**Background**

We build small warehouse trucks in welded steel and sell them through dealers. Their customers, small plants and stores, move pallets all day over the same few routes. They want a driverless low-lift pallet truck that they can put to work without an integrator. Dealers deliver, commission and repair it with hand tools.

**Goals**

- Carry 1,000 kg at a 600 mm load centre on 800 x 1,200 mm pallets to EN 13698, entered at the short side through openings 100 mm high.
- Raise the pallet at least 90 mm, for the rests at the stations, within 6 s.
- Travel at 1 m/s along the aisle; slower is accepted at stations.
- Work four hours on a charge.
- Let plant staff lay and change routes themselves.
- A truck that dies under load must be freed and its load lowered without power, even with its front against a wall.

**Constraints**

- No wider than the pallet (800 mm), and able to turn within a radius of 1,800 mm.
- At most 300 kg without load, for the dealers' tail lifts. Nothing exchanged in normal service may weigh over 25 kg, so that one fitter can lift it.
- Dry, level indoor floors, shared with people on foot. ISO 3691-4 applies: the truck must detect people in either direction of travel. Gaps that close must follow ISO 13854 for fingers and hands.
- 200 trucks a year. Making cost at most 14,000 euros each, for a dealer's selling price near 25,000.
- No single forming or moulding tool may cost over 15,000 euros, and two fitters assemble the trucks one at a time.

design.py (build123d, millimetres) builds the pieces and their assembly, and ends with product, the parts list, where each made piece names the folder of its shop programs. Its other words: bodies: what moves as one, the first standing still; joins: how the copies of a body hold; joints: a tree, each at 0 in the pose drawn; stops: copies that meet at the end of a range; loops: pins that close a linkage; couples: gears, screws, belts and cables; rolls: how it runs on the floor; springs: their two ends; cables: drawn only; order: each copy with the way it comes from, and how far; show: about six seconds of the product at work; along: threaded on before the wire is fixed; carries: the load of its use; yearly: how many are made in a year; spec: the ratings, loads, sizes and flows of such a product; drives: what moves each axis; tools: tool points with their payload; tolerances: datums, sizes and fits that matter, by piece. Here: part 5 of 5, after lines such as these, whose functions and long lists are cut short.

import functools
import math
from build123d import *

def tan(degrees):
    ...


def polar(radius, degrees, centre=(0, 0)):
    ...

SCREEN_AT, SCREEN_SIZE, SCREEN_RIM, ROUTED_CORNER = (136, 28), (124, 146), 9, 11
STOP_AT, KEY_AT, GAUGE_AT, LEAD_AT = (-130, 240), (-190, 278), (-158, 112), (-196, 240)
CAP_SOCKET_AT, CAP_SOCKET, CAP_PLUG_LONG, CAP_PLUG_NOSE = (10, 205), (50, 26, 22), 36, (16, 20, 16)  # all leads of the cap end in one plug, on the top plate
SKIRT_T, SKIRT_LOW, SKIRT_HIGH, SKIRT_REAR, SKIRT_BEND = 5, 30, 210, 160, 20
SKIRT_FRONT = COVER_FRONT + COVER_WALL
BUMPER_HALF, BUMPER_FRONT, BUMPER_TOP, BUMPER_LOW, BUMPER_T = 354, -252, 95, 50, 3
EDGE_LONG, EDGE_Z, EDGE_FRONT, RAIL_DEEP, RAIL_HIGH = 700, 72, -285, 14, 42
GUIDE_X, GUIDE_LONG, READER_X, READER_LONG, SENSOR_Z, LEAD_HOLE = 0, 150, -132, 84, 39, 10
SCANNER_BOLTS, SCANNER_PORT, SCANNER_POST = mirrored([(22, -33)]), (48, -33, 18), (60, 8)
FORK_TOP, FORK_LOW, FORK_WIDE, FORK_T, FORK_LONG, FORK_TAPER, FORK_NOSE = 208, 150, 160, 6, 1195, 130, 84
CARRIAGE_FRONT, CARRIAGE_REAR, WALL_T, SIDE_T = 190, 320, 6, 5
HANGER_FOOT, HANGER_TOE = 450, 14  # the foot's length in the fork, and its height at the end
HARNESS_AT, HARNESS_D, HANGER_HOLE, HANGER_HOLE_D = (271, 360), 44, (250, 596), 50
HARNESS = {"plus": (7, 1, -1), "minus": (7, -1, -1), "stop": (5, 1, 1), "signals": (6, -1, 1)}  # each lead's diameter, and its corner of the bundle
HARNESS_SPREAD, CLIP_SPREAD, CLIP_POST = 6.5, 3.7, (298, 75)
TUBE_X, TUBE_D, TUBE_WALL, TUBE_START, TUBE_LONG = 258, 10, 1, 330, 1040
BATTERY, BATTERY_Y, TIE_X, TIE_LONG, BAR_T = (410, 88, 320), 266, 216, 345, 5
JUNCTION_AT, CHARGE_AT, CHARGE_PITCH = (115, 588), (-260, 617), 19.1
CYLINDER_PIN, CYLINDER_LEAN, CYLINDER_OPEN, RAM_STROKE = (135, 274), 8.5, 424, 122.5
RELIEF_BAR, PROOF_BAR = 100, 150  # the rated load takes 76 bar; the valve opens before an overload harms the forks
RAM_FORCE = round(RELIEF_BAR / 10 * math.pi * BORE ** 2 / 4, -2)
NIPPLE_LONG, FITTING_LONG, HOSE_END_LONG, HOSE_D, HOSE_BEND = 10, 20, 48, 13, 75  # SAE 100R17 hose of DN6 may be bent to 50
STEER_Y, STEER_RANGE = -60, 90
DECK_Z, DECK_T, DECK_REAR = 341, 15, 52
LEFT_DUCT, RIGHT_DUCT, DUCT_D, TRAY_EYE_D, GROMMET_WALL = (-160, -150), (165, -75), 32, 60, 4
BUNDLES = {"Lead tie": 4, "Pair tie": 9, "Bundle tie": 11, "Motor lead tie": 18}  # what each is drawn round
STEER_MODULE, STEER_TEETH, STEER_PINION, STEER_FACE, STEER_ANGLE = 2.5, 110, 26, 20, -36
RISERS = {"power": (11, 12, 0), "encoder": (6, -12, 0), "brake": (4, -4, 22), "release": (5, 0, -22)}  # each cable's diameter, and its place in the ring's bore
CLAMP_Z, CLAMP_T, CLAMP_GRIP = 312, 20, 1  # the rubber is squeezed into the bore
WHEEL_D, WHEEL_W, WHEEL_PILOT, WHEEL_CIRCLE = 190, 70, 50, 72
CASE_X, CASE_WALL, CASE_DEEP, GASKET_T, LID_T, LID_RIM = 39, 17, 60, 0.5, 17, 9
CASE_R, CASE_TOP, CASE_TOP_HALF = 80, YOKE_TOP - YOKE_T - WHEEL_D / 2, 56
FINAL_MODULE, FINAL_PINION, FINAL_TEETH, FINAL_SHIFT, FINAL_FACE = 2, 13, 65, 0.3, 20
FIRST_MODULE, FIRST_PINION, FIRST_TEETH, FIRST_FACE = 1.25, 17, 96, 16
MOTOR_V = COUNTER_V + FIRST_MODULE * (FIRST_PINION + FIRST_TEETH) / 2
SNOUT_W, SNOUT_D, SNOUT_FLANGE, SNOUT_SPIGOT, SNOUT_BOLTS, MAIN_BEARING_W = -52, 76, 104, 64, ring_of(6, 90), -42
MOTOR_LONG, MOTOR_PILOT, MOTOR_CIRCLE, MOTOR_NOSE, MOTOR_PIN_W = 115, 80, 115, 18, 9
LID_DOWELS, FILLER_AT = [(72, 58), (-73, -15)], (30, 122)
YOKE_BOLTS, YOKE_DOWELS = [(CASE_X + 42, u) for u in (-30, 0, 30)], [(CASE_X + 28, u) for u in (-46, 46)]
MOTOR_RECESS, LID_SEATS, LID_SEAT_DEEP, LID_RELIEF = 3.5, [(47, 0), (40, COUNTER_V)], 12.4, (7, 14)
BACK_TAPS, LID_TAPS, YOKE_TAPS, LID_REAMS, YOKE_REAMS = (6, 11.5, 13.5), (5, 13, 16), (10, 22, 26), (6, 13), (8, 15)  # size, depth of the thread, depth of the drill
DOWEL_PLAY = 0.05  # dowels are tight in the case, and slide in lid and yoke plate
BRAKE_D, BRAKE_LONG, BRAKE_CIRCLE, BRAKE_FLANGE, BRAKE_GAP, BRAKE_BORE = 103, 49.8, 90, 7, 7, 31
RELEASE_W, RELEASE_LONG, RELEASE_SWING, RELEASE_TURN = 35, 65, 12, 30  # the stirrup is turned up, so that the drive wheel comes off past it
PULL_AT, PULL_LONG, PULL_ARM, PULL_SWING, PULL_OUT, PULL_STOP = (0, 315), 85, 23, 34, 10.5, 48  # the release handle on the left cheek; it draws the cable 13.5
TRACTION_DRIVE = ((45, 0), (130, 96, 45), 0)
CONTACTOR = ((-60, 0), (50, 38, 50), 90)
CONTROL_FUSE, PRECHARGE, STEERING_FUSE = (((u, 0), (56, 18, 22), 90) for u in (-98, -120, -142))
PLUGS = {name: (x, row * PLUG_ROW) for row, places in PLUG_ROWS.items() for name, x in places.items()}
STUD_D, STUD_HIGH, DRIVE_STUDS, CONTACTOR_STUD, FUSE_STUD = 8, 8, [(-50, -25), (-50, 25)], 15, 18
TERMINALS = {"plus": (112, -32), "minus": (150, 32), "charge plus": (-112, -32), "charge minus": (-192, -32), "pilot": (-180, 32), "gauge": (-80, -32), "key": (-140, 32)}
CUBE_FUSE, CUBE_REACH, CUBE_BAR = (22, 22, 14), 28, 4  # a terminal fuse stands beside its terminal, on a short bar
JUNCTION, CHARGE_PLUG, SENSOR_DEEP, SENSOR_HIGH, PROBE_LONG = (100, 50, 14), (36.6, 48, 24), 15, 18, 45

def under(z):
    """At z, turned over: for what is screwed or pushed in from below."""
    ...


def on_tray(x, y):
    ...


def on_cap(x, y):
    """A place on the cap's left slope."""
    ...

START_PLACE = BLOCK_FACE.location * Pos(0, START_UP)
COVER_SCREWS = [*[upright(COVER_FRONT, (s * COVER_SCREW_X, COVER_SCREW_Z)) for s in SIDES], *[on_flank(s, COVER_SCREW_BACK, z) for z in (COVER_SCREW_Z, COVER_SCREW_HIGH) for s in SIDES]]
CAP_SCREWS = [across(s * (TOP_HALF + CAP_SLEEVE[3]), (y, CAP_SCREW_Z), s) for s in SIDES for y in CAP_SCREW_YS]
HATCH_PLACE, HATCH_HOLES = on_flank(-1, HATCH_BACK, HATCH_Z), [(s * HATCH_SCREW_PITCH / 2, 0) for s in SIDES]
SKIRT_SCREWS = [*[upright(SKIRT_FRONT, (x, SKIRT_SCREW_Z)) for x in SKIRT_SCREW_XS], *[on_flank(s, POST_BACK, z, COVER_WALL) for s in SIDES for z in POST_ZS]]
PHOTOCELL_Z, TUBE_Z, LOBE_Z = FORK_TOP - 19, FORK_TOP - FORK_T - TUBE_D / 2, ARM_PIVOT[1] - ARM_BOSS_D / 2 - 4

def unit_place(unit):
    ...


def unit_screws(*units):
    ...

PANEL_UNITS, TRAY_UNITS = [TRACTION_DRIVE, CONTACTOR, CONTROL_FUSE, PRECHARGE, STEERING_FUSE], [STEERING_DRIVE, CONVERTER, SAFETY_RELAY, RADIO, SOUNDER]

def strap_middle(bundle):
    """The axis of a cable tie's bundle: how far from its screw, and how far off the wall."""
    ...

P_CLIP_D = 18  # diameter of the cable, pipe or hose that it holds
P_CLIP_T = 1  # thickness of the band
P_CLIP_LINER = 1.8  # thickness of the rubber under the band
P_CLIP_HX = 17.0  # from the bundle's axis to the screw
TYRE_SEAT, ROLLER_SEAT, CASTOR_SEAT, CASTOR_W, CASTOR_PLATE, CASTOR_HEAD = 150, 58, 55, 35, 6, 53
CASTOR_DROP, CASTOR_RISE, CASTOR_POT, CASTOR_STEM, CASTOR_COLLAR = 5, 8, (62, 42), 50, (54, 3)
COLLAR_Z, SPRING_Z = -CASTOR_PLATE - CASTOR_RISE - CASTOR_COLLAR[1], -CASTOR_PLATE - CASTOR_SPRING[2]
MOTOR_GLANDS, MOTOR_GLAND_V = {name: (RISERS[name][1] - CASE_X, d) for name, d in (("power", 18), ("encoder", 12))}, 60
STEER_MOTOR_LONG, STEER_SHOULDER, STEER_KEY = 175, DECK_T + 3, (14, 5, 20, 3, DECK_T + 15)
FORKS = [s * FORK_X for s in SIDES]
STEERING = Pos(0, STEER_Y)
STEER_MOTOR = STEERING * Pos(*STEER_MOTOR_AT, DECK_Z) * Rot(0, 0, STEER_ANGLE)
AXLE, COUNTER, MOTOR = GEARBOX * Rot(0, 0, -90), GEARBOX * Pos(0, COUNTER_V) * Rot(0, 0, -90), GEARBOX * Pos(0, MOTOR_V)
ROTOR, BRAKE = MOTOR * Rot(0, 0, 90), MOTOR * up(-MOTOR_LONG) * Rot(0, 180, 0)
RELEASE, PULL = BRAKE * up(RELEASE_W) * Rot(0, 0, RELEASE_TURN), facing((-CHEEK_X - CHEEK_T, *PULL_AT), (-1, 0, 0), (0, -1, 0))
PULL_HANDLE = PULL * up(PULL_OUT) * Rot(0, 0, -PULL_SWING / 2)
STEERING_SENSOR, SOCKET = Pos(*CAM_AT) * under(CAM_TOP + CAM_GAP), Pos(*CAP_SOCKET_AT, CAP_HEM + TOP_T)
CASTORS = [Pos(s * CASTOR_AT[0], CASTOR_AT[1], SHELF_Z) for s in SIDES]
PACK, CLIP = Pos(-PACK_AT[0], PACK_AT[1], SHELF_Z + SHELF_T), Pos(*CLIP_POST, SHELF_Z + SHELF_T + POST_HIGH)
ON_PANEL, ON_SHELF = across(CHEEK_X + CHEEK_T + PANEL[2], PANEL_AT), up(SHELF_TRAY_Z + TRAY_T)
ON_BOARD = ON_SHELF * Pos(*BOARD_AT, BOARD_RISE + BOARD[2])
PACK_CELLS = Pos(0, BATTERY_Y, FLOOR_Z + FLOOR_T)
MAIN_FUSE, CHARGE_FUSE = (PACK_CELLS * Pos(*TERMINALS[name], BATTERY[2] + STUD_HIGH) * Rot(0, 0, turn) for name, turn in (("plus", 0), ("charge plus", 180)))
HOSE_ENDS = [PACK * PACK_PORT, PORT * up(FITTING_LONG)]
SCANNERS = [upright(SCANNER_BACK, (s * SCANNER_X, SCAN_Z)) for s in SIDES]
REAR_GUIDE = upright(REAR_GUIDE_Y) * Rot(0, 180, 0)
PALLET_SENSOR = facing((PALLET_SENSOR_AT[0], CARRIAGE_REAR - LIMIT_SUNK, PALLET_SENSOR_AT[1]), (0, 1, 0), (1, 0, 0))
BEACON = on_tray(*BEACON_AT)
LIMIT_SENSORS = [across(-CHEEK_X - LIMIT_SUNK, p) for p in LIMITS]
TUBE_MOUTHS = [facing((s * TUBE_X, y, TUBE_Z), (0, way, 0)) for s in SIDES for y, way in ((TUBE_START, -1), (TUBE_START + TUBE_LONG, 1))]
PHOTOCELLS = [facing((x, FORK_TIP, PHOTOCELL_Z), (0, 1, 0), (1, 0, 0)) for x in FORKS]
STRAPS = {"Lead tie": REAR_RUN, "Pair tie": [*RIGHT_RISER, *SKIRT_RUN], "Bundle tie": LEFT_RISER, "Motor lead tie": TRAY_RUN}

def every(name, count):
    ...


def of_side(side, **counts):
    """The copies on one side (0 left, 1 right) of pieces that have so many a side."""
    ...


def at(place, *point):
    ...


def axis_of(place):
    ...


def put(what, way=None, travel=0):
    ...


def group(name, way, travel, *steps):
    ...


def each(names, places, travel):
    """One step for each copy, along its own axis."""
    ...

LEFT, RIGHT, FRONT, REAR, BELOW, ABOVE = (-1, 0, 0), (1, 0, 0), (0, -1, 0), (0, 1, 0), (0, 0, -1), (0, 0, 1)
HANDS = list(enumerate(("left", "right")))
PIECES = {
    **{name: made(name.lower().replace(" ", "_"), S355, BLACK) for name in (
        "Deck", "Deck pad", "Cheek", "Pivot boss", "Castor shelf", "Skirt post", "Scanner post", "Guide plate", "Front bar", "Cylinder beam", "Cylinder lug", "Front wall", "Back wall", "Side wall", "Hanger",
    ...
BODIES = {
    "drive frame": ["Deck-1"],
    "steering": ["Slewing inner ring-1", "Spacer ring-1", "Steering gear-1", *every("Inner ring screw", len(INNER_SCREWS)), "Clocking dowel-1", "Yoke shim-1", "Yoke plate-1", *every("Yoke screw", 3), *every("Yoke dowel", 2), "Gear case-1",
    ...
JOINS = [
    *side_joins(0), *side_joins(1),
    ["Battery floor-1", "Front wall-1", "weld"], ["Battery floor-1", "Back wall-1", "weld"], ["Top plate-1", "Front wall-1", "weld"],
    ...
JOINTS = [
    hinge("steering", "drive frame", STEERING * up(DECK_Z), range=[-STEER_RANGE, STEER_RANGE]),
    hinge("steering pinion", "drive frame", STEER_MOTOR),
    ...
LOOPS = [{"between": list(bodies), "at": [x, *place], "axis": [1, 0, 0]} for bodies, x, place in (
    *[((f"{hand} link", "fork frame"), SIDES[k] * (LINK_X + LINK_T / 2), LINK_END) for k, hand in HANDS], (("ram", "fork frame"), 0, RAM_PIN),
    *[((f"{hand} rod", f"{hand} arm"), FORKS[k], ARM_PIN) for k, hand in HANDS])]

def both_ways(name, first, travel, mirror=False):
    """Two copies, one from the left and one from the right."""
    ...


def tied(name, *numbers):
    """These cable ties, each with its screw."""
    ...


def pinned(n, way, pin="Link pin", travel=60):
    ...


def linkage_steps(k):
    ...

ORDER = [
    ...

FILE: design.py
    *group("fork frame", REAR, 260,
           put("Battery floor-1"), *both_ways("Hanger", 1, 10), put("Front wall-1", FRONT, 10), put("Back wall-1", ABOVE, 500), *both_ways("Side wall", 1, 60), put("Top plate-1", ABOVE, 10),
           put(every("Ram lug", 2), FRONT, 170), put(every("Link lug", 2), FRONT, 10), put(every("Fork", 2), REAR, HANGER_FOOT + 20), put(every("Fork tip", 2), REAR, 135),
           put(every("Cable tube", 2), BELOW, 75), put(every("Arm boss", 4), BELOW, 50),
           *group("linkage", BELOW, 120, put("Crank tube-1"), put("Crank plate-2", LEFT, 50), put("Crank plate-1", LEFT, 20), put("Crank plate-3", RIGHT, 50), put("Crank plate-4", RIGHT, 20),
                  *both_ways("Crank bush", 1, 25), *linkage_steps(0), *linkage_steps(1)),
           put("Long shaft-1", RIGHT, 665), put(every("Shaft set screw", 2), BELOW, 25), *both_ways("Arm shaft", 1, 165), put(every("Arm shaft pin", 4), BELOW, 40),
           *each(every("Tube bush", 4), TUBE_MOUTHS, 10),
           put(every("Photocell", 2), REAR, 50), put(every("Photocell nut", 2), FRONT, 45), put("Pallet sensor-1", REAR, 50), put("Pallet sensor nut-1", FRONT, 45),
           put("Harness grommet-1", FRONT, 16), *both_ways("Hanger grommet", 1, 22),
           {**put("Junction box-1"), "path": [[0, 30, 0], [0, 0, 100]]}, put("Junction box screw-1", FRONT, 15)),
    *pinned(1, LEFT), *pinned(4, RIGHT), *both_ways("Link screw", 3, 40, True), *both_ways("Link nut", 3, 15), *pinned(2, RIGHT, "Cylinder pin", 75),
    *group("controller plate", RIGHT, 130, put("Controller plate-1"), put(["Traction controller-1", "Main contactor-1", "Precharge relay-1", "Control fuse-1", "Steering fuse-1"], RIGHT, 10),
           put(every("Panel unit screw", len(unit_screws(*PANEL_UNITS))), RIGHT, 12)),
    put(every("Controller plate screw", 4), RIGHT, 15), put("Clip post-1", ABOVE, 15), put(["Harness clip-1", "Clip liner-1"], ABOVE, 10), put("Clip screw-1", ABOVE, 15), put(every("Tray post", 4), ABOVE, 15),
    *group("electronics tray", ABOVE, 20, put("Electronics tray-1"), put([*every("Tray grommet", 2), "Steering grommet-1"], ABOVE, 10),
           put("Steering sensor-1", ABOVE, 15), put("Steering sensor nut-1", ABOVE, 40), *tied("Motor lead tie", 1, 2),
           put(["Steering controller-1", "Converter-1", "Safety relay-1", "Radio-1", "Sounder-1"], ABOVE, 10),
           put(every("Tray unit screw", len(unit_screws(*TRAY_UNITS))), ABOVE, 12), put(every("Board post", 4), ABOVE, 10), put("Control board-1", ABOVE, 10), put(every("Board screw", 4), ABOVE, 10)),
    put(every("Tray screw", 4), ABOVE, 15),
    put("Battery-1", ABOVE, 400), put(every("Battery tie rod", 2), ABOVE, 400), put("Battery bar-1", ABOVE, 80), put(every("Battery nut", 2), ABOVE, 20),
    put(["Main fuse-1", "Charge fuse-1"], ABOVE, 75), put(every("Terminal screw", 2), ABOVE, 15),
    # the plug goes in while the cap is held above its place; the charge connector hangs on the cap's lead, and is screwed on last
    put(["Cap socket-1", "Cap plug-1"], ABOVE, 10), put(every("Cap socket screw", 2), ABOVE, 35),
    *group("skirt", FRONT, 420, put("Skirt-1"), put("Bumper carrier-1", FRONT, 100), put("Skirt grommet-1", REAR, 10), put(["Guide sensor-1", "Tag reader-1"], FRONT, 50), put(every("Sensor screw", 4), FRONT, 25),
           *tied("Pair tie", 3, 4),
           put("Bumper rail-1", FRONT, 10), put(every("Rail screw", 4), FRONT, 20), put(every("Rail nut", 4), REAR, 10.5), put("Bumper safety edge-1", RIGHT, 705)),
    *each(every("Skirt screw", 8), SKIRT_SCREWS, 20),
    *group("cover", FRONT, 430, put("Cover-1"), put(every("Hatch insert", 2), axis_of(HATCH_PLACE), 6), put("Beacon plate-1", axis_of(BEACON), 10), put(["Beacon base-1", "Beacon dome-1"], axis_of(BEACON), 25), put(every("Beacon screw", 3), axis_of(BEACON * under(0)), 20),
           put("Touch screen-1", axis_of(BEACON), 15), put(every("Screen screw", 4), axis_of(BEACON * under(0)), 12),
           put(["Start switch-1", "Start button-1"], axis_of(START_PLACE), 30), put("Start switch nut-1", axis_of(START_PLACE * under(0)), 25)),
    *each(every("Cover sleeve", len(COVER_SCREWS)), COVER_SCREWS, 10), *each(every("Cover screw", len(COVER_SCREWS)), COVER_SCREWS, 15),
    put("Hatch-1", axis_of(HATCH_PLACE), 10), put(every("Hatch screw", 2), axis_of(HATCH_PLACE), 12),
    *group("cap", ABOVE, 100, put("Cap-1"), put(["Emergency stop switch-1", "Emergency stop button-1"], axis_of(on_cap(*STOP_AT)), 50), put(["Key switch-1", "Key barrel-1"], axis_of(on_cap(*STOP_AT)), 40),
           put("Battery gauge-1", axis_of(on_cap(*STOP_AT)), 35), put(every("Panel nut", 3), axis_of(on_cap(*STOP_AT) * under(0)), 45), put("Cap grommet-1", axis_of(on_cap(*STOP_AT)), 10)),
    *each(every("Cap sleeve", 4), CAP_SCREWS, 10), *each(every("Cap screw", 4), CAP_SCREWS, 20),
    put("Charge connector-1", FRONT, 10), put(every("Charge connector screw", 2), FRONT, 35),
]


def cable(d, colour, bend=None, **runs):
    """Each run lists its corners on one body; they are rounded. From one run to the next the cable hangs free."""
    through = []
    for body, corners in runs.items():
        points = [Vector(*p) for p in corners]
        ways = [(b - a).normalized() for a, b in zip(points, points[1:])]
        marks = [(points[0], ways[0])]
        for p, a, b in zip(points[1:], ways, ways[1:]):
            reach = (bend or 3.3 * d) * tan(a.get_angle(b) / 2)
            marks += [(p - a * reach, a), (p + b * reach, b)]
        through += [[body.replace("_", " "), list(p), list(way)] for p, way in [*marks, (points[-1], ways[-1])]]
    return {"d": d, "finish": f"{colour} rubber", "through": through}


def stud(unit, u, v=0, out=0):
    return at(ON_PANEL * unit_place(unit), u, v, unit[1][2] + STUD_HIGH + out)


def from_plug(name, level):
    x, y, z = at(ON_BOARD, *PLUGS[name], 0)
    return [(x, y, z), (x, y, level)]


def to_plug(name, level):
    return from_plug(name, level)[::-1]


def from_battery(name, level):
    x, y, z = at(PACK_CELLS, *TERMINALS[name], BATTERY[2] + STUD_HIGH)
    return [(x, y, z), (x, y, level)]


def on_fuse(place, out=0):
    return at(place, CUBE_REACH + STUD_D / 2 + out, 0, CUBE_BAR + CUBE_FUSE[2] + 6)


def at_socket(out, v, w):
    """In line with a contact of the cap's socket: so far out of its back."""
    return at(SOCKET, -CAP_SOCKET[0] / 2 - out, v, CAP_SOCKET[2] / 2 + w)


def service_loop(turn_x, y, z, v, w):
    """Over the battery and back to the cap's plug, so that the cap can be lifted 300 and unplugged."""
    x, plug_y, plug_z = at(SOCKET, CAP_SOCKET[0] / 2 + CAP_PLUG_LONG, v, CAP_SOCKET[2] / 2 + w)
    return [(turn_x, y, z), (turn_x, plug_y, plug_z), (x, plug_y, plug_z)]


def in_tie(name, number, run, u=0, w=0):
    """A lead's place in a cable tie, so far along the bundle; u is away from the screw, and w away from the wall."""
    x, z = strap_middle(BUNDLES[name])
    return at(STRAPS[name][number - 1], x + u, run, z + w)


def up_left_cheek(u, w, duct, level):
    """Through both ties of the left cheek, and on through deck and tray."""
    x, y = (middle + shift for middle, shift in zip(LEFT_DUCT, duct))
    return [in_tie("Bundle tie", 1, 22, u, w), in_tie("Bundle tie", 2, -12, u, w), (x, y, DECK_Z - 15), (x, y, level)]


def up_right_cheek(u, duct, level, below=22):
    x, y = (middle + shift for middle, shift in zip(RIGHT_DUCT, duct))
    return [in_tie("Pair tie", 1, below, u), in_tie("Pair tie", 2, -14, u), (x, y, DECK_Z - 15), (x, y, level)]


def along_skirt(u):
    return [in_tie("Pair tie", 3, 14, u), in_tie("Pair tie", 4, -14, u)]


def in_clamp(name, *levels):
    return [at(STEERING, *RISERS[name][1:], z) for z in levels]


def to_traction_drive(x, top, u, w, y):
    """Down from the loop, through both ties on the tray, and into the controller's top."""
    _, tie_y, tie_z = in_tie("Motor lead tie", 1, 0, u, w)
    return [(x, tie_y, top), (x, tie_y, tie_z), (235, tie_y, tie_z), (235, y, 320), (235, y, 270)]


def along(place, *heights):
    return [at(place, 0, 0, z) for z in heights]


def down_to_grommet(lead, y, z):
    x_out, z_out = (middle + HARNESS_SPREAD * corner for middle, corner in zip(HARNESS_AT, HARNESS[lead][1:]))
    return [(190, y, z), (261, y, z), (x_out, y, z_out), (x_out, CARRIAGE_FRONT - 6, z_out)]


def through_clip(lead, run_on):
    _, u, v = HARNESS[lead]
    return [at(CLIP, CLIP_SPREAD * u - P_CLIP_HX, y, CLIP_SPREAD * v + P_CLIP_D / 2 + P_CLIP_LINER + P_CLIP_T) for y in (9, -run_on)]

def along_fork(s):
    return [*along(PHOTOCELLS[s > 0], -PROBE_LONG, -75), (s * TUBE_X, TUBE_START + TUBE_LONG + 16, TUBE_Z), (s * TUBE_X, 290, TUBE_Z)]


B_MINUS, B_PLUS = DRIVE_STUDS
GLAND_TOP, CLAMP_TOP = WHEEL_D / 2 + MOTOR_V + MOTOR_GLAND_V, CLAMP_Z + CLAMP_T
HOSE_OUT = HOSE_END_LONG - NIPPLE_LONG
HOSE_KNEES = [Vector(at(end, 0, 0, HOSE_OUT + 58)) for end in HOSE_ENDS]
CABLES = [
    # Leads end in ring lugs under insulating boots, or in keyed plugs; they are drawn up to their studs and sockets only
    # main fuse to main contactor and traction controller
    cable(7, "red", fork_frame=[on_fuse(MAIN_FUSE), on_fuse(MAIN_FUSE, 16), *down_to_grommet("plus", 253, 603)],
          drive_frame=[*through_clip("plus", 16), (303, 25, 190), (303, -15, 190), stud(CONTACTOR, CONTACTOR_STUD, out=36), stud(CONTACTOR, CONTACTOR_STUD)]),
    cable(7, "black", fork_frame=[*from_battery("minus", 603), *down_to_grommet("minus", 263, 603)],
          drive_frame=[*through_clip("minus", 16), (289, 30, 197), stud(TRACTION_DRIVE, *B_MINUS, 26), stud(TRACTION_DRIVE, *B_MINUS)]),
    cable(7, "red", drive_frame=[stud(CONTACTOR, -CONTACTOR_STUD), stud(CONTACTOR, -CONTACTOR_STUD, out=24), stud(TRACTION_DRIVE, *B_PLUS, 29), stud(TRACTION_DRIVE, *B_PLUS)]),
    # pump motor, along the front bar
    cable(7, "red", drive_frame=[stud(CONTACTOR, -CONTACTOR_STUD - STUD_D / 2, out=-3), (265, -60, 178), (265, -170, 178), (228, -218.5, 178), (-228, -218.5, 178), (-274, -168, 179), (-274, -143, 179)]),
    cable(7, "black", drive_frame=[stud(TRACTION_DRIVE, B_MINUS[0], B_MINUS[1] - STUD_D / 2, -3), (260, -5, 164), (274, -100, 164), (274, -165, 190), (228, -218.5, 190), (-226, -218.5, 190),
                                   (-250, -175, 191), (-250, -143, 191)]),
    # control fuse, precharge relay, converter and board
    cable(3.5, "red", drive_frame=[stud(CONTACTOR, CONTACTOR_STUD, STUD_D / 2, -3), (265, -82, 237), stud(CONTROL_FUSE, -FUSE_STUD, out=16), stud(CONTROL_FUSE, -FUSE_STUD)]),
    cable(3.5, "red", drive_frame=[stud(CONTROL_FUSE, FUSE_STUD, STUD_D / 2, -4), stud(PRECHARGE, FUSE_STUD, -STUD_D / 2, -4)]),
    cable(3.5, "red", drive_frame=[stud(PRECHARGE, -FUSE_STUD, STUD_D / 2, -4), stud(STEERING_FUSE, -FUSE_STUD, -STUD_D / 2, -4)]),
    cable(3.5, "red", drive_frame=[stud(CONTROL_FUSE, FUSE_STUD), stud(CONTROL_FUSE, FUSE_STUD, out=16), (256, -98, 300), (224, -97, 345), (224, -97, 425), (-75, -97, 420)]),
    cable(3.5, "black", drive_frame=[stud(TRACTION_DRIVE, B_MINUS[0] - STUD_D / 2, B_MINUS[1], -4), (259, -32, 197), (259, -32, 285), (224, -88, 345), (224, -88, 425), (-75, -88, 420)]),
    cable(4, "grey", drive_frame=[(-145, -95, 418), (-166, -95, 418), (-150, -130, 429), *to_plug("supply", 429)]),
    # steered drive: the cables rise through the slewing ring, and twist in a loop in the cover's centre block, between their clamp and the tray's ties
    cable(11, "orange", steering=in_clamp("power", GLAND_TOP, CLAMP_TOP), drive_frame=[*in_clamp("power", 480, 535), *to_traction_drive(32, 535, 0, -3.4, 30)]),
    cable(6, "green", steering=in_clamp("encoder", GLAND_TOP, CLAMP_TOP), drive_frame=[*in_clamp("encoder", 480), (-12, STEER_Y + 15, 548), *to_traction_drive(44, 548, -3.4, 4.9, 62)]),
    cable(4, "yellow", steering=[*[at(MOTOR, *polar(r, 45), -MOTOR_LONG - 30) for r in (BRAKE_D / 2, 66)], (-60, STEER_Y + 46, 290), *in_clamp("brake", 296, CLAMP_TOP)],
          drive_frame=[(-2, STEER_Y + 18, 480), (-2, STEER_Y + 18, 505), *to_traction_drive(50, 490, 4.2, 4.2, 12)]),
    # Bowden cable from the brake's stirrup to the release handle; its bare ends are drawn as thick as its sheath
    cable(5, "black", 30, brake_lever=[at(RELEASE, RELEASE_LONG, 0, z) for z in (1.5, -1.5)],
          steering=[*[at(BRAKE, *polar(RELEASE_LONG, RELEASE_TURN), z) for z in (BRAKE_FLANGE, -28)], *in_clamp("release", 289, CLAMP_TOP)],
          drive_frame=[(0, -74, 405), (0, -74, 444), (-150, -62, 444), *[at(PULL, -PULL_ARM, v, PULL_OUT) for v in (129, PULL_STOP - 10)]],
          release_handle=[at(PULL_HANDLE * Pos(-PULL_ARM, 0) * Rot(0, 0, PULL_SWING / 2), 0, v, 0) for v in (5, 4)]),
    # steering controller and its motor
    cable(3.5, "red", drive_frame=[stud(CONTACTOR, -CONTACTOR_STUD, STUD_D / 2, -3), (265, -84, 207), (244, -105, 178), (236, -142, 178), stud(STEERING_FUSE, -FUSE_STUD - STUD_D / 2, out=-4)]),
    cable(3.5, "red", drive_frame=[stud(STEERING_FUSE, FUSE_STUD + STUD_D / 2, out=-4), (236, -142, 421), (168, -142, 421)]),
    cable(3.5, "black", drive_frame=[stud(TRACTION_DRIVE, B_MINUS[0] + STUD_D / 2, B_MINUS[1], -4), (259, 24, 197), (259, 24, 272), (268, -40, 280), (268, -120, 300), (236, -152, 340),
                                     (236, -152, 421), (168, -152, 421)]),
    cable(4, "violet", drive_frame=[(222, -8, 270), (222, -8, 290), (214, -130, 325), (214, -130, 421), (168, -130, 421)]),
    cable(4, "violet", drive_frame=[*from_plug("drives", 434), (36, -134, 434), (54, -134, 423), (68, -134, 423)]),
    cable(7, "orange", drive_frame=[*[at(STEER_MOTOR, 0, v, 30 - STEER_MOTOR_LONG) for v in (40, 68)], (160, -92, 270), (161, -79, 320), (161, -79, 415), (160, -104, 415)]),
    # stop circuit: button, edge, both scanners, steering sensor and start button; then contactor, precharge relay, both controllers, the brake's feed and the board
    cable(5, "yellow", fork_frame=[*along(on_cap(*STOP_AT), -44, -62), (-70, 254, 642), *service_loop(140, 250, 655, 8, -4)]),
    cable(5, "yellow", fork_frame=[*[at_socket(out, 9, 5) for out in (0, 20)], (-35, 244, 626), (110, 244, 626), *down_to_grommet("stop", 244, 613)],
          drive_frame=[*through_clip("stop", 40), (291, 15, 295), (245, -2, 350), (245, -2, 414), (158, -2, 414)]),
    cable(4, "yellow", drive_frame=[(0, BUMPER_FRONT - 7, EDGE_Z), (0, -210, EDGE_Z), *along_skirt(2.2), (-140, -198, 108), *up_left_cheek(3, 0, (5, -7), 443), (-60, -104, 443), (100, -88, 443),
                                    (100, -35, 441), (100, -35, 424)]),
    cable(5, "yellow", drive_frame=[at(SCANNERS[0], *SCANNER_PORT), (-159, -152, 76), (-165, -143, 125), *up_left_cheek(-2.9, 0, (-5, 3), 448), (-60, -98, 448), (114, -84, 449), (114, -35, 445), (114, -35, 424)]),
    cable(5, "yellow", drive_frame=[at(SCANNERS[1], -SCANNER_PORT[0], *SCANNER_PORT[1:]), (157, -152, 76), (172, -116, 125), *up_right_cheek(-2, (6, 0), 446), (128, -35, 445), (128, -35, 424)]),
    cable(4, "yellow", drive_frame=[*along(STEERING_SENSOR, -PROBE_LONG, -59), (84, -35, 448), (84, -35, 424)]),
    cable(4, "grey", drive_frame=[*along(START_PLACE, -26, -40), (-46, -66, 525), (-46, 30, 520), (-46, 34, 447), (-170, 50, 447), (-170, 18, 447), (-50, -20, 446), (-30, -28, 414), (62, -30, 414)]),
    cable(5, "grey", drive_frame=[(158, -32, 414), (230, -32, 414), (230, -45, 330), (240, -60, 280), (240, -60, 247)]),
    cable(4, "grey", drive_frame=[(158, -40, 407), (214, -40, 407), (214, -60, 350), (226, -120, 290), (226, -120, 250)]),
    cable(5, "yellow", drive_frame=[(158, -16, 414), (238, -16, 414), (238, -14, 270)]),
    cable(4, "yellow", drive_frame=[(158, 10, 414), (222, 10, 414), (222, 6, 270)]),
    cable(4, "yellow", drive_frame=[(128, -45, 412), (128, -104, 412)]),
    cable(7, "grey", drive_frame=[*from_plug("safety", 434), (38, -88, 432), (38, -39, 414), (62, -39, 414)]),
    # signals; the leads of beacon, screen and start button lie in loops, and are plugged while the cover stands in front of the truck
    cable(4, "black", drive_frame=[*from_plug("sounder", 434), (-72, -70, 428), (-90, -30, 412), (-90, -8, 412)]),
    cable(4, "black", drive_frame=[*from_plug("beacon", 435), (-58, -60, 435), (-58, 76, 435), (-185, 76, 435), (-185, 20, 432), *along(BEACON, -33, -16)]),
    cable(4, "violet", drive_frame=[*from_plug("radio", 435), (-35, -30, 435), (0, -2, 435), (0, -2, 420)]),
    cable(4, "violet", drive_frame=[*from_plug("screen", 437), (58, -80, 437), (68, -20, 449), (68, 78, 449), (180, 78, 440), (180, 50, 443), (60, 50, 449),
                                    *[at(on_tray(*SCREEN_AT), u, -40, -8.5) for u in (-77, -52.5)]]),
    cable(4, "violet", drive_frame=[(GUIDE_X, SKIRT_FRONT + SKIRT_T + 1, SENSOR_Z + 2), (GUIDE_X, -209, SENSOR_Z + 2), *along_skirt(-2.2), (-135, -212, 72), *up_left_cheek(1, 3.3, (7, 3), 433), *to_plug("guide", 433)]),
    cable(4, "violet", drive_frame=[(READER_X, SKIRT_FRONT + SKIRT_T + 1, SENSOR_Z + 2), (READER_X, -211, SENSOR_Z + 2), (-150, -196, 90), *up_left_cheek(1, -3.3, (-4, -6), 438), *to_plug("reader", 438)]),
    cable(4, "violet", drive_frame=[*[at(REAR_GUIDE, GUIDE_X, SENSOR_Z + 2, -out) for out in (SKIRT_T + 1, 26)], in_tie("Lead tie", 1, -12), in_tie("Lead tie", 3, -81.5), in_tie("Lead tie", 3, 70),
                                    in_tie("Lead tie", 4, -30), in_tie("Lead tie", 5, 15), *up_right_cheek(2.5, (3, 8), 434, 35.5), (140, -80, 434), (115, -114, 434), (95, -140, 447), *to_plug("rear guide", 441)]),
    cable(5, "grey", drive_frame=[(-262, -105, 267), (-262, -105, 295), (-228, -120, 340), (-228, -120, 437), (-185, -180, 443), *to_plug("pack", 443)]),
    cable(4, "black", drive_frame=[(-238, 0, 272), (-238, -15, 272), (-272, -40, 283), (-272, -82, 283), (-272, -82, 267)]),
    cable(4, "black", drive_frame=[*along(LIMIT_SENSORS[0], -PROBE_LONG, -60), (-250, 30, 375), (-226, -10, 395), (-226, -10, 439), *to_plug("raised", 439)]),
    cable(4, "black", drive_frame=[*along(LIMIT_SENSORS[1], -PROBE_LONG, -60), (-258, 60, 350), (-250, 20, 368), (-218, -30, 385), (-218, -30, 434), *to_plug("lowered", 434)]),
    # carriage
    cable(6, "grey", fork_frame=[(165, 203, 588), (186, 203, 588), (203, 236, 588), *down_to_grommet("signals", 236, 588)[1:]],
          drive_frame=[*through_clip("signals", 36), (277, 25, 300), (244, -65, 350), (244, -65, 441), (60, -115, 441), *to_plug("carriage", 441)]),
    cable(4, "black", fork_frame=[*along_fork(-1), (-260, 244, 596), (-218, 244, 596), (-205, 203, 596), (65, 203, 596)]),
    cable(4, "black", fork_frame=[*along_fork(1), (272, 285, 545), (272, 235, 606), (203, 235, 606), (186, 203, 606), (165, 203, 606)]),
    cable(4, "black", fork_frame=[*along(PALLET_SENSOR, -PROBE_LONG, -80), (-268, 242, 586), (-218, 242, 586), (-205, 203, 586), (65, 203, 586)]),
    # cap: charging lead, key switch and gauge to its plug; then from the socket to the battery
    cable(10, "black", 30, fork_frame=[*[(CHARGE_AT[0], CARRIAGE_FRONT - CHARGE_PLUG[2] / 2, CHARGE_AT[1] + rise) for rise in (14, 55)], *along(on_cap(*LEAD_AT), 46, -50), (-120, 272, 632),
                                       *service_loop(185, 280, 655, -4, -3)]),
    cable(4, "black", fork_frame=[*along(on_cap(*KEY_AT), -34, -50), (-140, 296, 640), *service_loop(160, 296, 668, 3, 6)]),
    cable(4, "black", fork_frame=[*along(on_cap(*GAUGE_AT), -30, -44), (-60, 228, 685), (60, 240, 685), *service_loop(125, 240, 675, 8, 6)]),
    cable(5.5, "red", fork_frame=[*[at_socket(out, -7, -4) for out in (0, 135)], (-172, 234, 654), (-168, 234, 603), on_fuse(CHARGE_FUSE)]),
    cable(5.5, "black", fork_frame=[*[at_socket(out, -7, 4) for out in (0, 175)], (-206, 232, 650), *from_battery("charge minus", 605)[::-1]]),
    cable(3, "black", fork_frame=[*[at_socket(out, 2, 5) for out in (0, 55)], (-72, 228, 658), (-76, 242, 624), (-110, 288, 626), *from_battery("pilot", 600)[::-1]]),
    cable(4, "black", fork_frame=[*[at_socket(out, 3, -4) for out in (0, 42)], (-60, 228, 654), (-62, 240, 624), (-80, 294, 624), *from_battery("key", 606)[::-1]]),
    cable(4, "black", fork_frame=[*[at_socket(out, 9, -4) for out in (0, 30)], (-44, 240, 648), *from_battery("gauge", 590)[::-1]]),
    cable(HOSE_D, "black", HOSE_BEND, drive_frame=[at(HOSE_ENDS[0], 0, 0, HOSE_OUT), HOSE_KNEES[0], (HOSE_KNEES[0] + HOSE_KNEES[1]) / 2], cylinder=along(HOSE_ENDS[1], HOSE_OUT + 1, HOSE_OUT)),
]


def true_to(position, d, points):
    return [{"at": list(p), "d": d, "size": "H7", "position": position} for p in points]


TOLERANCES = {
    "Gear case": {"general": "ISO 2768-mK", "datums": [[0, 6 - CASE_R, CASE_DEEP], [SNOUT_SPIGOT / 2, 0, CASE_WALL / 2]],
                  "features": [*true_to(0.03, LID_REAMS[0], [(*p, CASE_DEEP - 6) for p in LID_DOWELS]), *true_to(0.04, YOKE_REAMS[0], [(u, CASE_TOP - 6, x - CASE_X) for x, u in YOKE_DOWELS])]},
    "Gear lid": {"general": "ISO 2768-mK", "datums": [[0, 6 - CASE_R, 0], [LID_SEATS[0][0] / 2, 0, LID_SEAT_DEEP / 2]],
                 "features": true_to(0.03, LID_REAMS[0] + DOWEL_PLAY, [(*p, LID_RIM / 2) for p in LID_DOWELS])},
}

product = {
    "name": "Driverless low-lift pallet truck (AGV), 1,000 kg",
    "yearly": 200,
    "pieces": PIECES,
    "bodies": BODIES,
    "joins": JOINS,
    "joints": JOINTS,
    "loops": LOOPS,
    "stops": [{"joint": "lift", "at": 0, "between": ["Piston-1", "Cylinder gland-1"]}, {"joint": "lift", "at": -RAM_STROKE, "between": ["Piston-1", "Cylinder base-1"]},
              *[{"joint": f"{hand} castor stem", "at": end, "between": of_side(k, Castor_stem=1, Castor_mount=1)} for k, hand in HANDS for end in (-CASTOR_DROP, CASTOR_RISE)]],
    "springs": [{"copy": f"Castor spring-{k + 1}", "from": [f"{hand} castor stem", at(CASTORS[k], 0, 0, SPRING_Z)], "to": ["drive frame", at(CASTORS[k], 0, 0, -CASTOR_PLATE)]} for k, hand in HANDS],
    "couples": [{"follows": "steering pinion", "drive": "steering", "ratio": -STEER_TEETH / STEER_PINION, "between": ["Steering pinion-1", "Steering gear-1"]},
                {"follows": "countershaft", "drive": "traction", "ratio": -FINAL_TEETH / FINAL_PINION, "between": ["Countershaft-1", "Final gear-1"]},
                {"follows": "traction rotor", "drive": "countershaft", "ratio": -FIRST_TEETH / FIRST_PINION, "between": ["Motor pinion-1", "First gear-1"]},
                {"follows": "brake lever", "drive": "release handle", "ratio": RELEASE_SWING / PULL_SWING, "cable": True}],
    "drives": [{"joint": "traction", "by": ["Traction motor-1", "Traction motor shaft-1"], "rated": 72, "peak": 200, "speed": 603, "brake": True},
               {"joint": "steering", "by": ["Steering motor-1", "Steering motor shaft-1"], "rated": 100, "peak": 250, "speed": 85},
               {"joint": "lift", "by": ["Cylinder barrel-1", "Ram-1"], "rated": RAM_FORCE, "peak": RAM_FORCE, "speed": 31}],
    "tools": [{"on": f"Fork-{k + 1}", "at": [x, CARRIAGE_REAR + 600, FORK_TOP], "payload_kg": 500} for k, x in enumerate(FORKS)],
    "rolls": {"along": [0, -1, 0], "driven_by": "traction",
              "wheels": [["traction", "Drive tyre-1"], *[[f"{hand} {wheel}", f"{tyre}-{k + 1}"] for k, hand in HANDS for wheel, tyre in (("roller", "Roller tyre"), ("castor wheel", "Castor tyre"))]]},
    "order": ORDER,
    "tolerances": TOLERANCES,
    # 48 V rail: battery (42 Ah, 120 A for 10 s) > 80 A fuse on its terminal > main contactor (100 A) > traction controller and power pack, on 10 mm2 leads.
    #   The precharge relay fills the controllers' capacitors through 47 ohm (1.1 A) for a second before the contactor closes.
    #   Traction motor, 21 A and 60 A peak: traction controller, orange 11 mm cable; its encoder has the green one.
    #   Steering motor, 5 A and 13 A peak, with its encoder: steering controller, orange 7 mm hybrid cable; that controller hangs behind the main contactor, on a 15 A fuse and 2.5 mm2 leads.
    #   Pump motor, 25 A: the pack's own contactor. That coil and the lowering valve: two outputs of the board, with 5 V on their gates, on the "pack" plug.
    #   Charging, 21 A: connector > 3 x 4 mm2 lead > the cap's plug > 30 A fuse on the charge terminal. While the pilot contact is made, the BMS keeps the main output off, so the truck can't leave plugged in.
    # 24 V rail, 5 A, of which 3.5 are drawn: 10 A fuse > converter > board, which passes it on to every plug. The key switch wakes the battery's BMS; the gauge has a port of its own there.
    #   CAN: both controllers, safety relay, radio, screen, both guide sensors and tag reader. Outputs: beacon, sounder, RUN and MUTE. Inputs: both limit sensors, pallet sensor, and the pack's feed.
    #   Into the safety relay: stop button, bumper edge, both scanners and the steering sensor (two channels each), the scanners' warning outputs, the contactor's mirror contact, the start button,
    #     the ready contacts of both controllers, RUN (a 20 Hz heartbeat) and MUTE. Over CAN the board asks for a speed or a lift, and reads every input.
    #   Out of it: main contactor and precharge relay, safe torque off of both controllers, the traction controller's speed select, the scanners' field select, the feed of the "pack" plug
    #     (live only while a lift is asked for), and through two contacts in series the feed of the traction controller's brake output. The brake's coil (1 A) hangs on that output, by the yellow 4 mm lead.
    #   So the controller brakes at every standstill and on any fault of its own; and the relay trips if a ready contact opens, or if RUN stays away for 0.1 s.
    #   A trip takes the torque off by two ways, shuts the lowering valve and lets the brake fall in, whatever the firmware does; a welded contactor blocks the reset.
    #   The relay allows 1 m/s only bumper first, while the steering sensor sees its cam (15 degrees each way) and the scanners guard 1.2 m; the laden truck runs on 0.15 m until the brake bites, and 0.35 m more.
    #   The sounder warns before and while the forks move. Without power, the handle behind the hatch frees the wheel as long as it is held up (30 N), and the valve's knob beside it lowers the forks.
    "cables": CABLES,
    "show": [{"move": {"lift": -RAM_STROKE}, "seconds": 1.2}, {"move": {"traction": -300}, "seconds": 1.7}, {"move": {"lift": 0}, "seconds": 1.2}, {"light": True, "seconds": 0.3},
             {"move": {"traction": 300}, "seconds": 1.3}, {"move": {"steering": STEER_RANGE}, "seconds": 1}, {"move": {"steering": 0}, "seconds": 0.8}],
    "carries": [{"on": every("Fork", 2), "newtons": 9810}],
    "spec": {"size": [1800, 708, 735], "grams": 250000,
             "volts": 48, "watts": 400, "run_hours": 4, "ip": 20,
             "loads": [{"in": "Cylinder barrel-1", "bar": PROOF_BAR}, {"in": "Gear lid-1", "bar": 0.3}]},  # the cylinder's proof test; warm air in the closed gear case
}
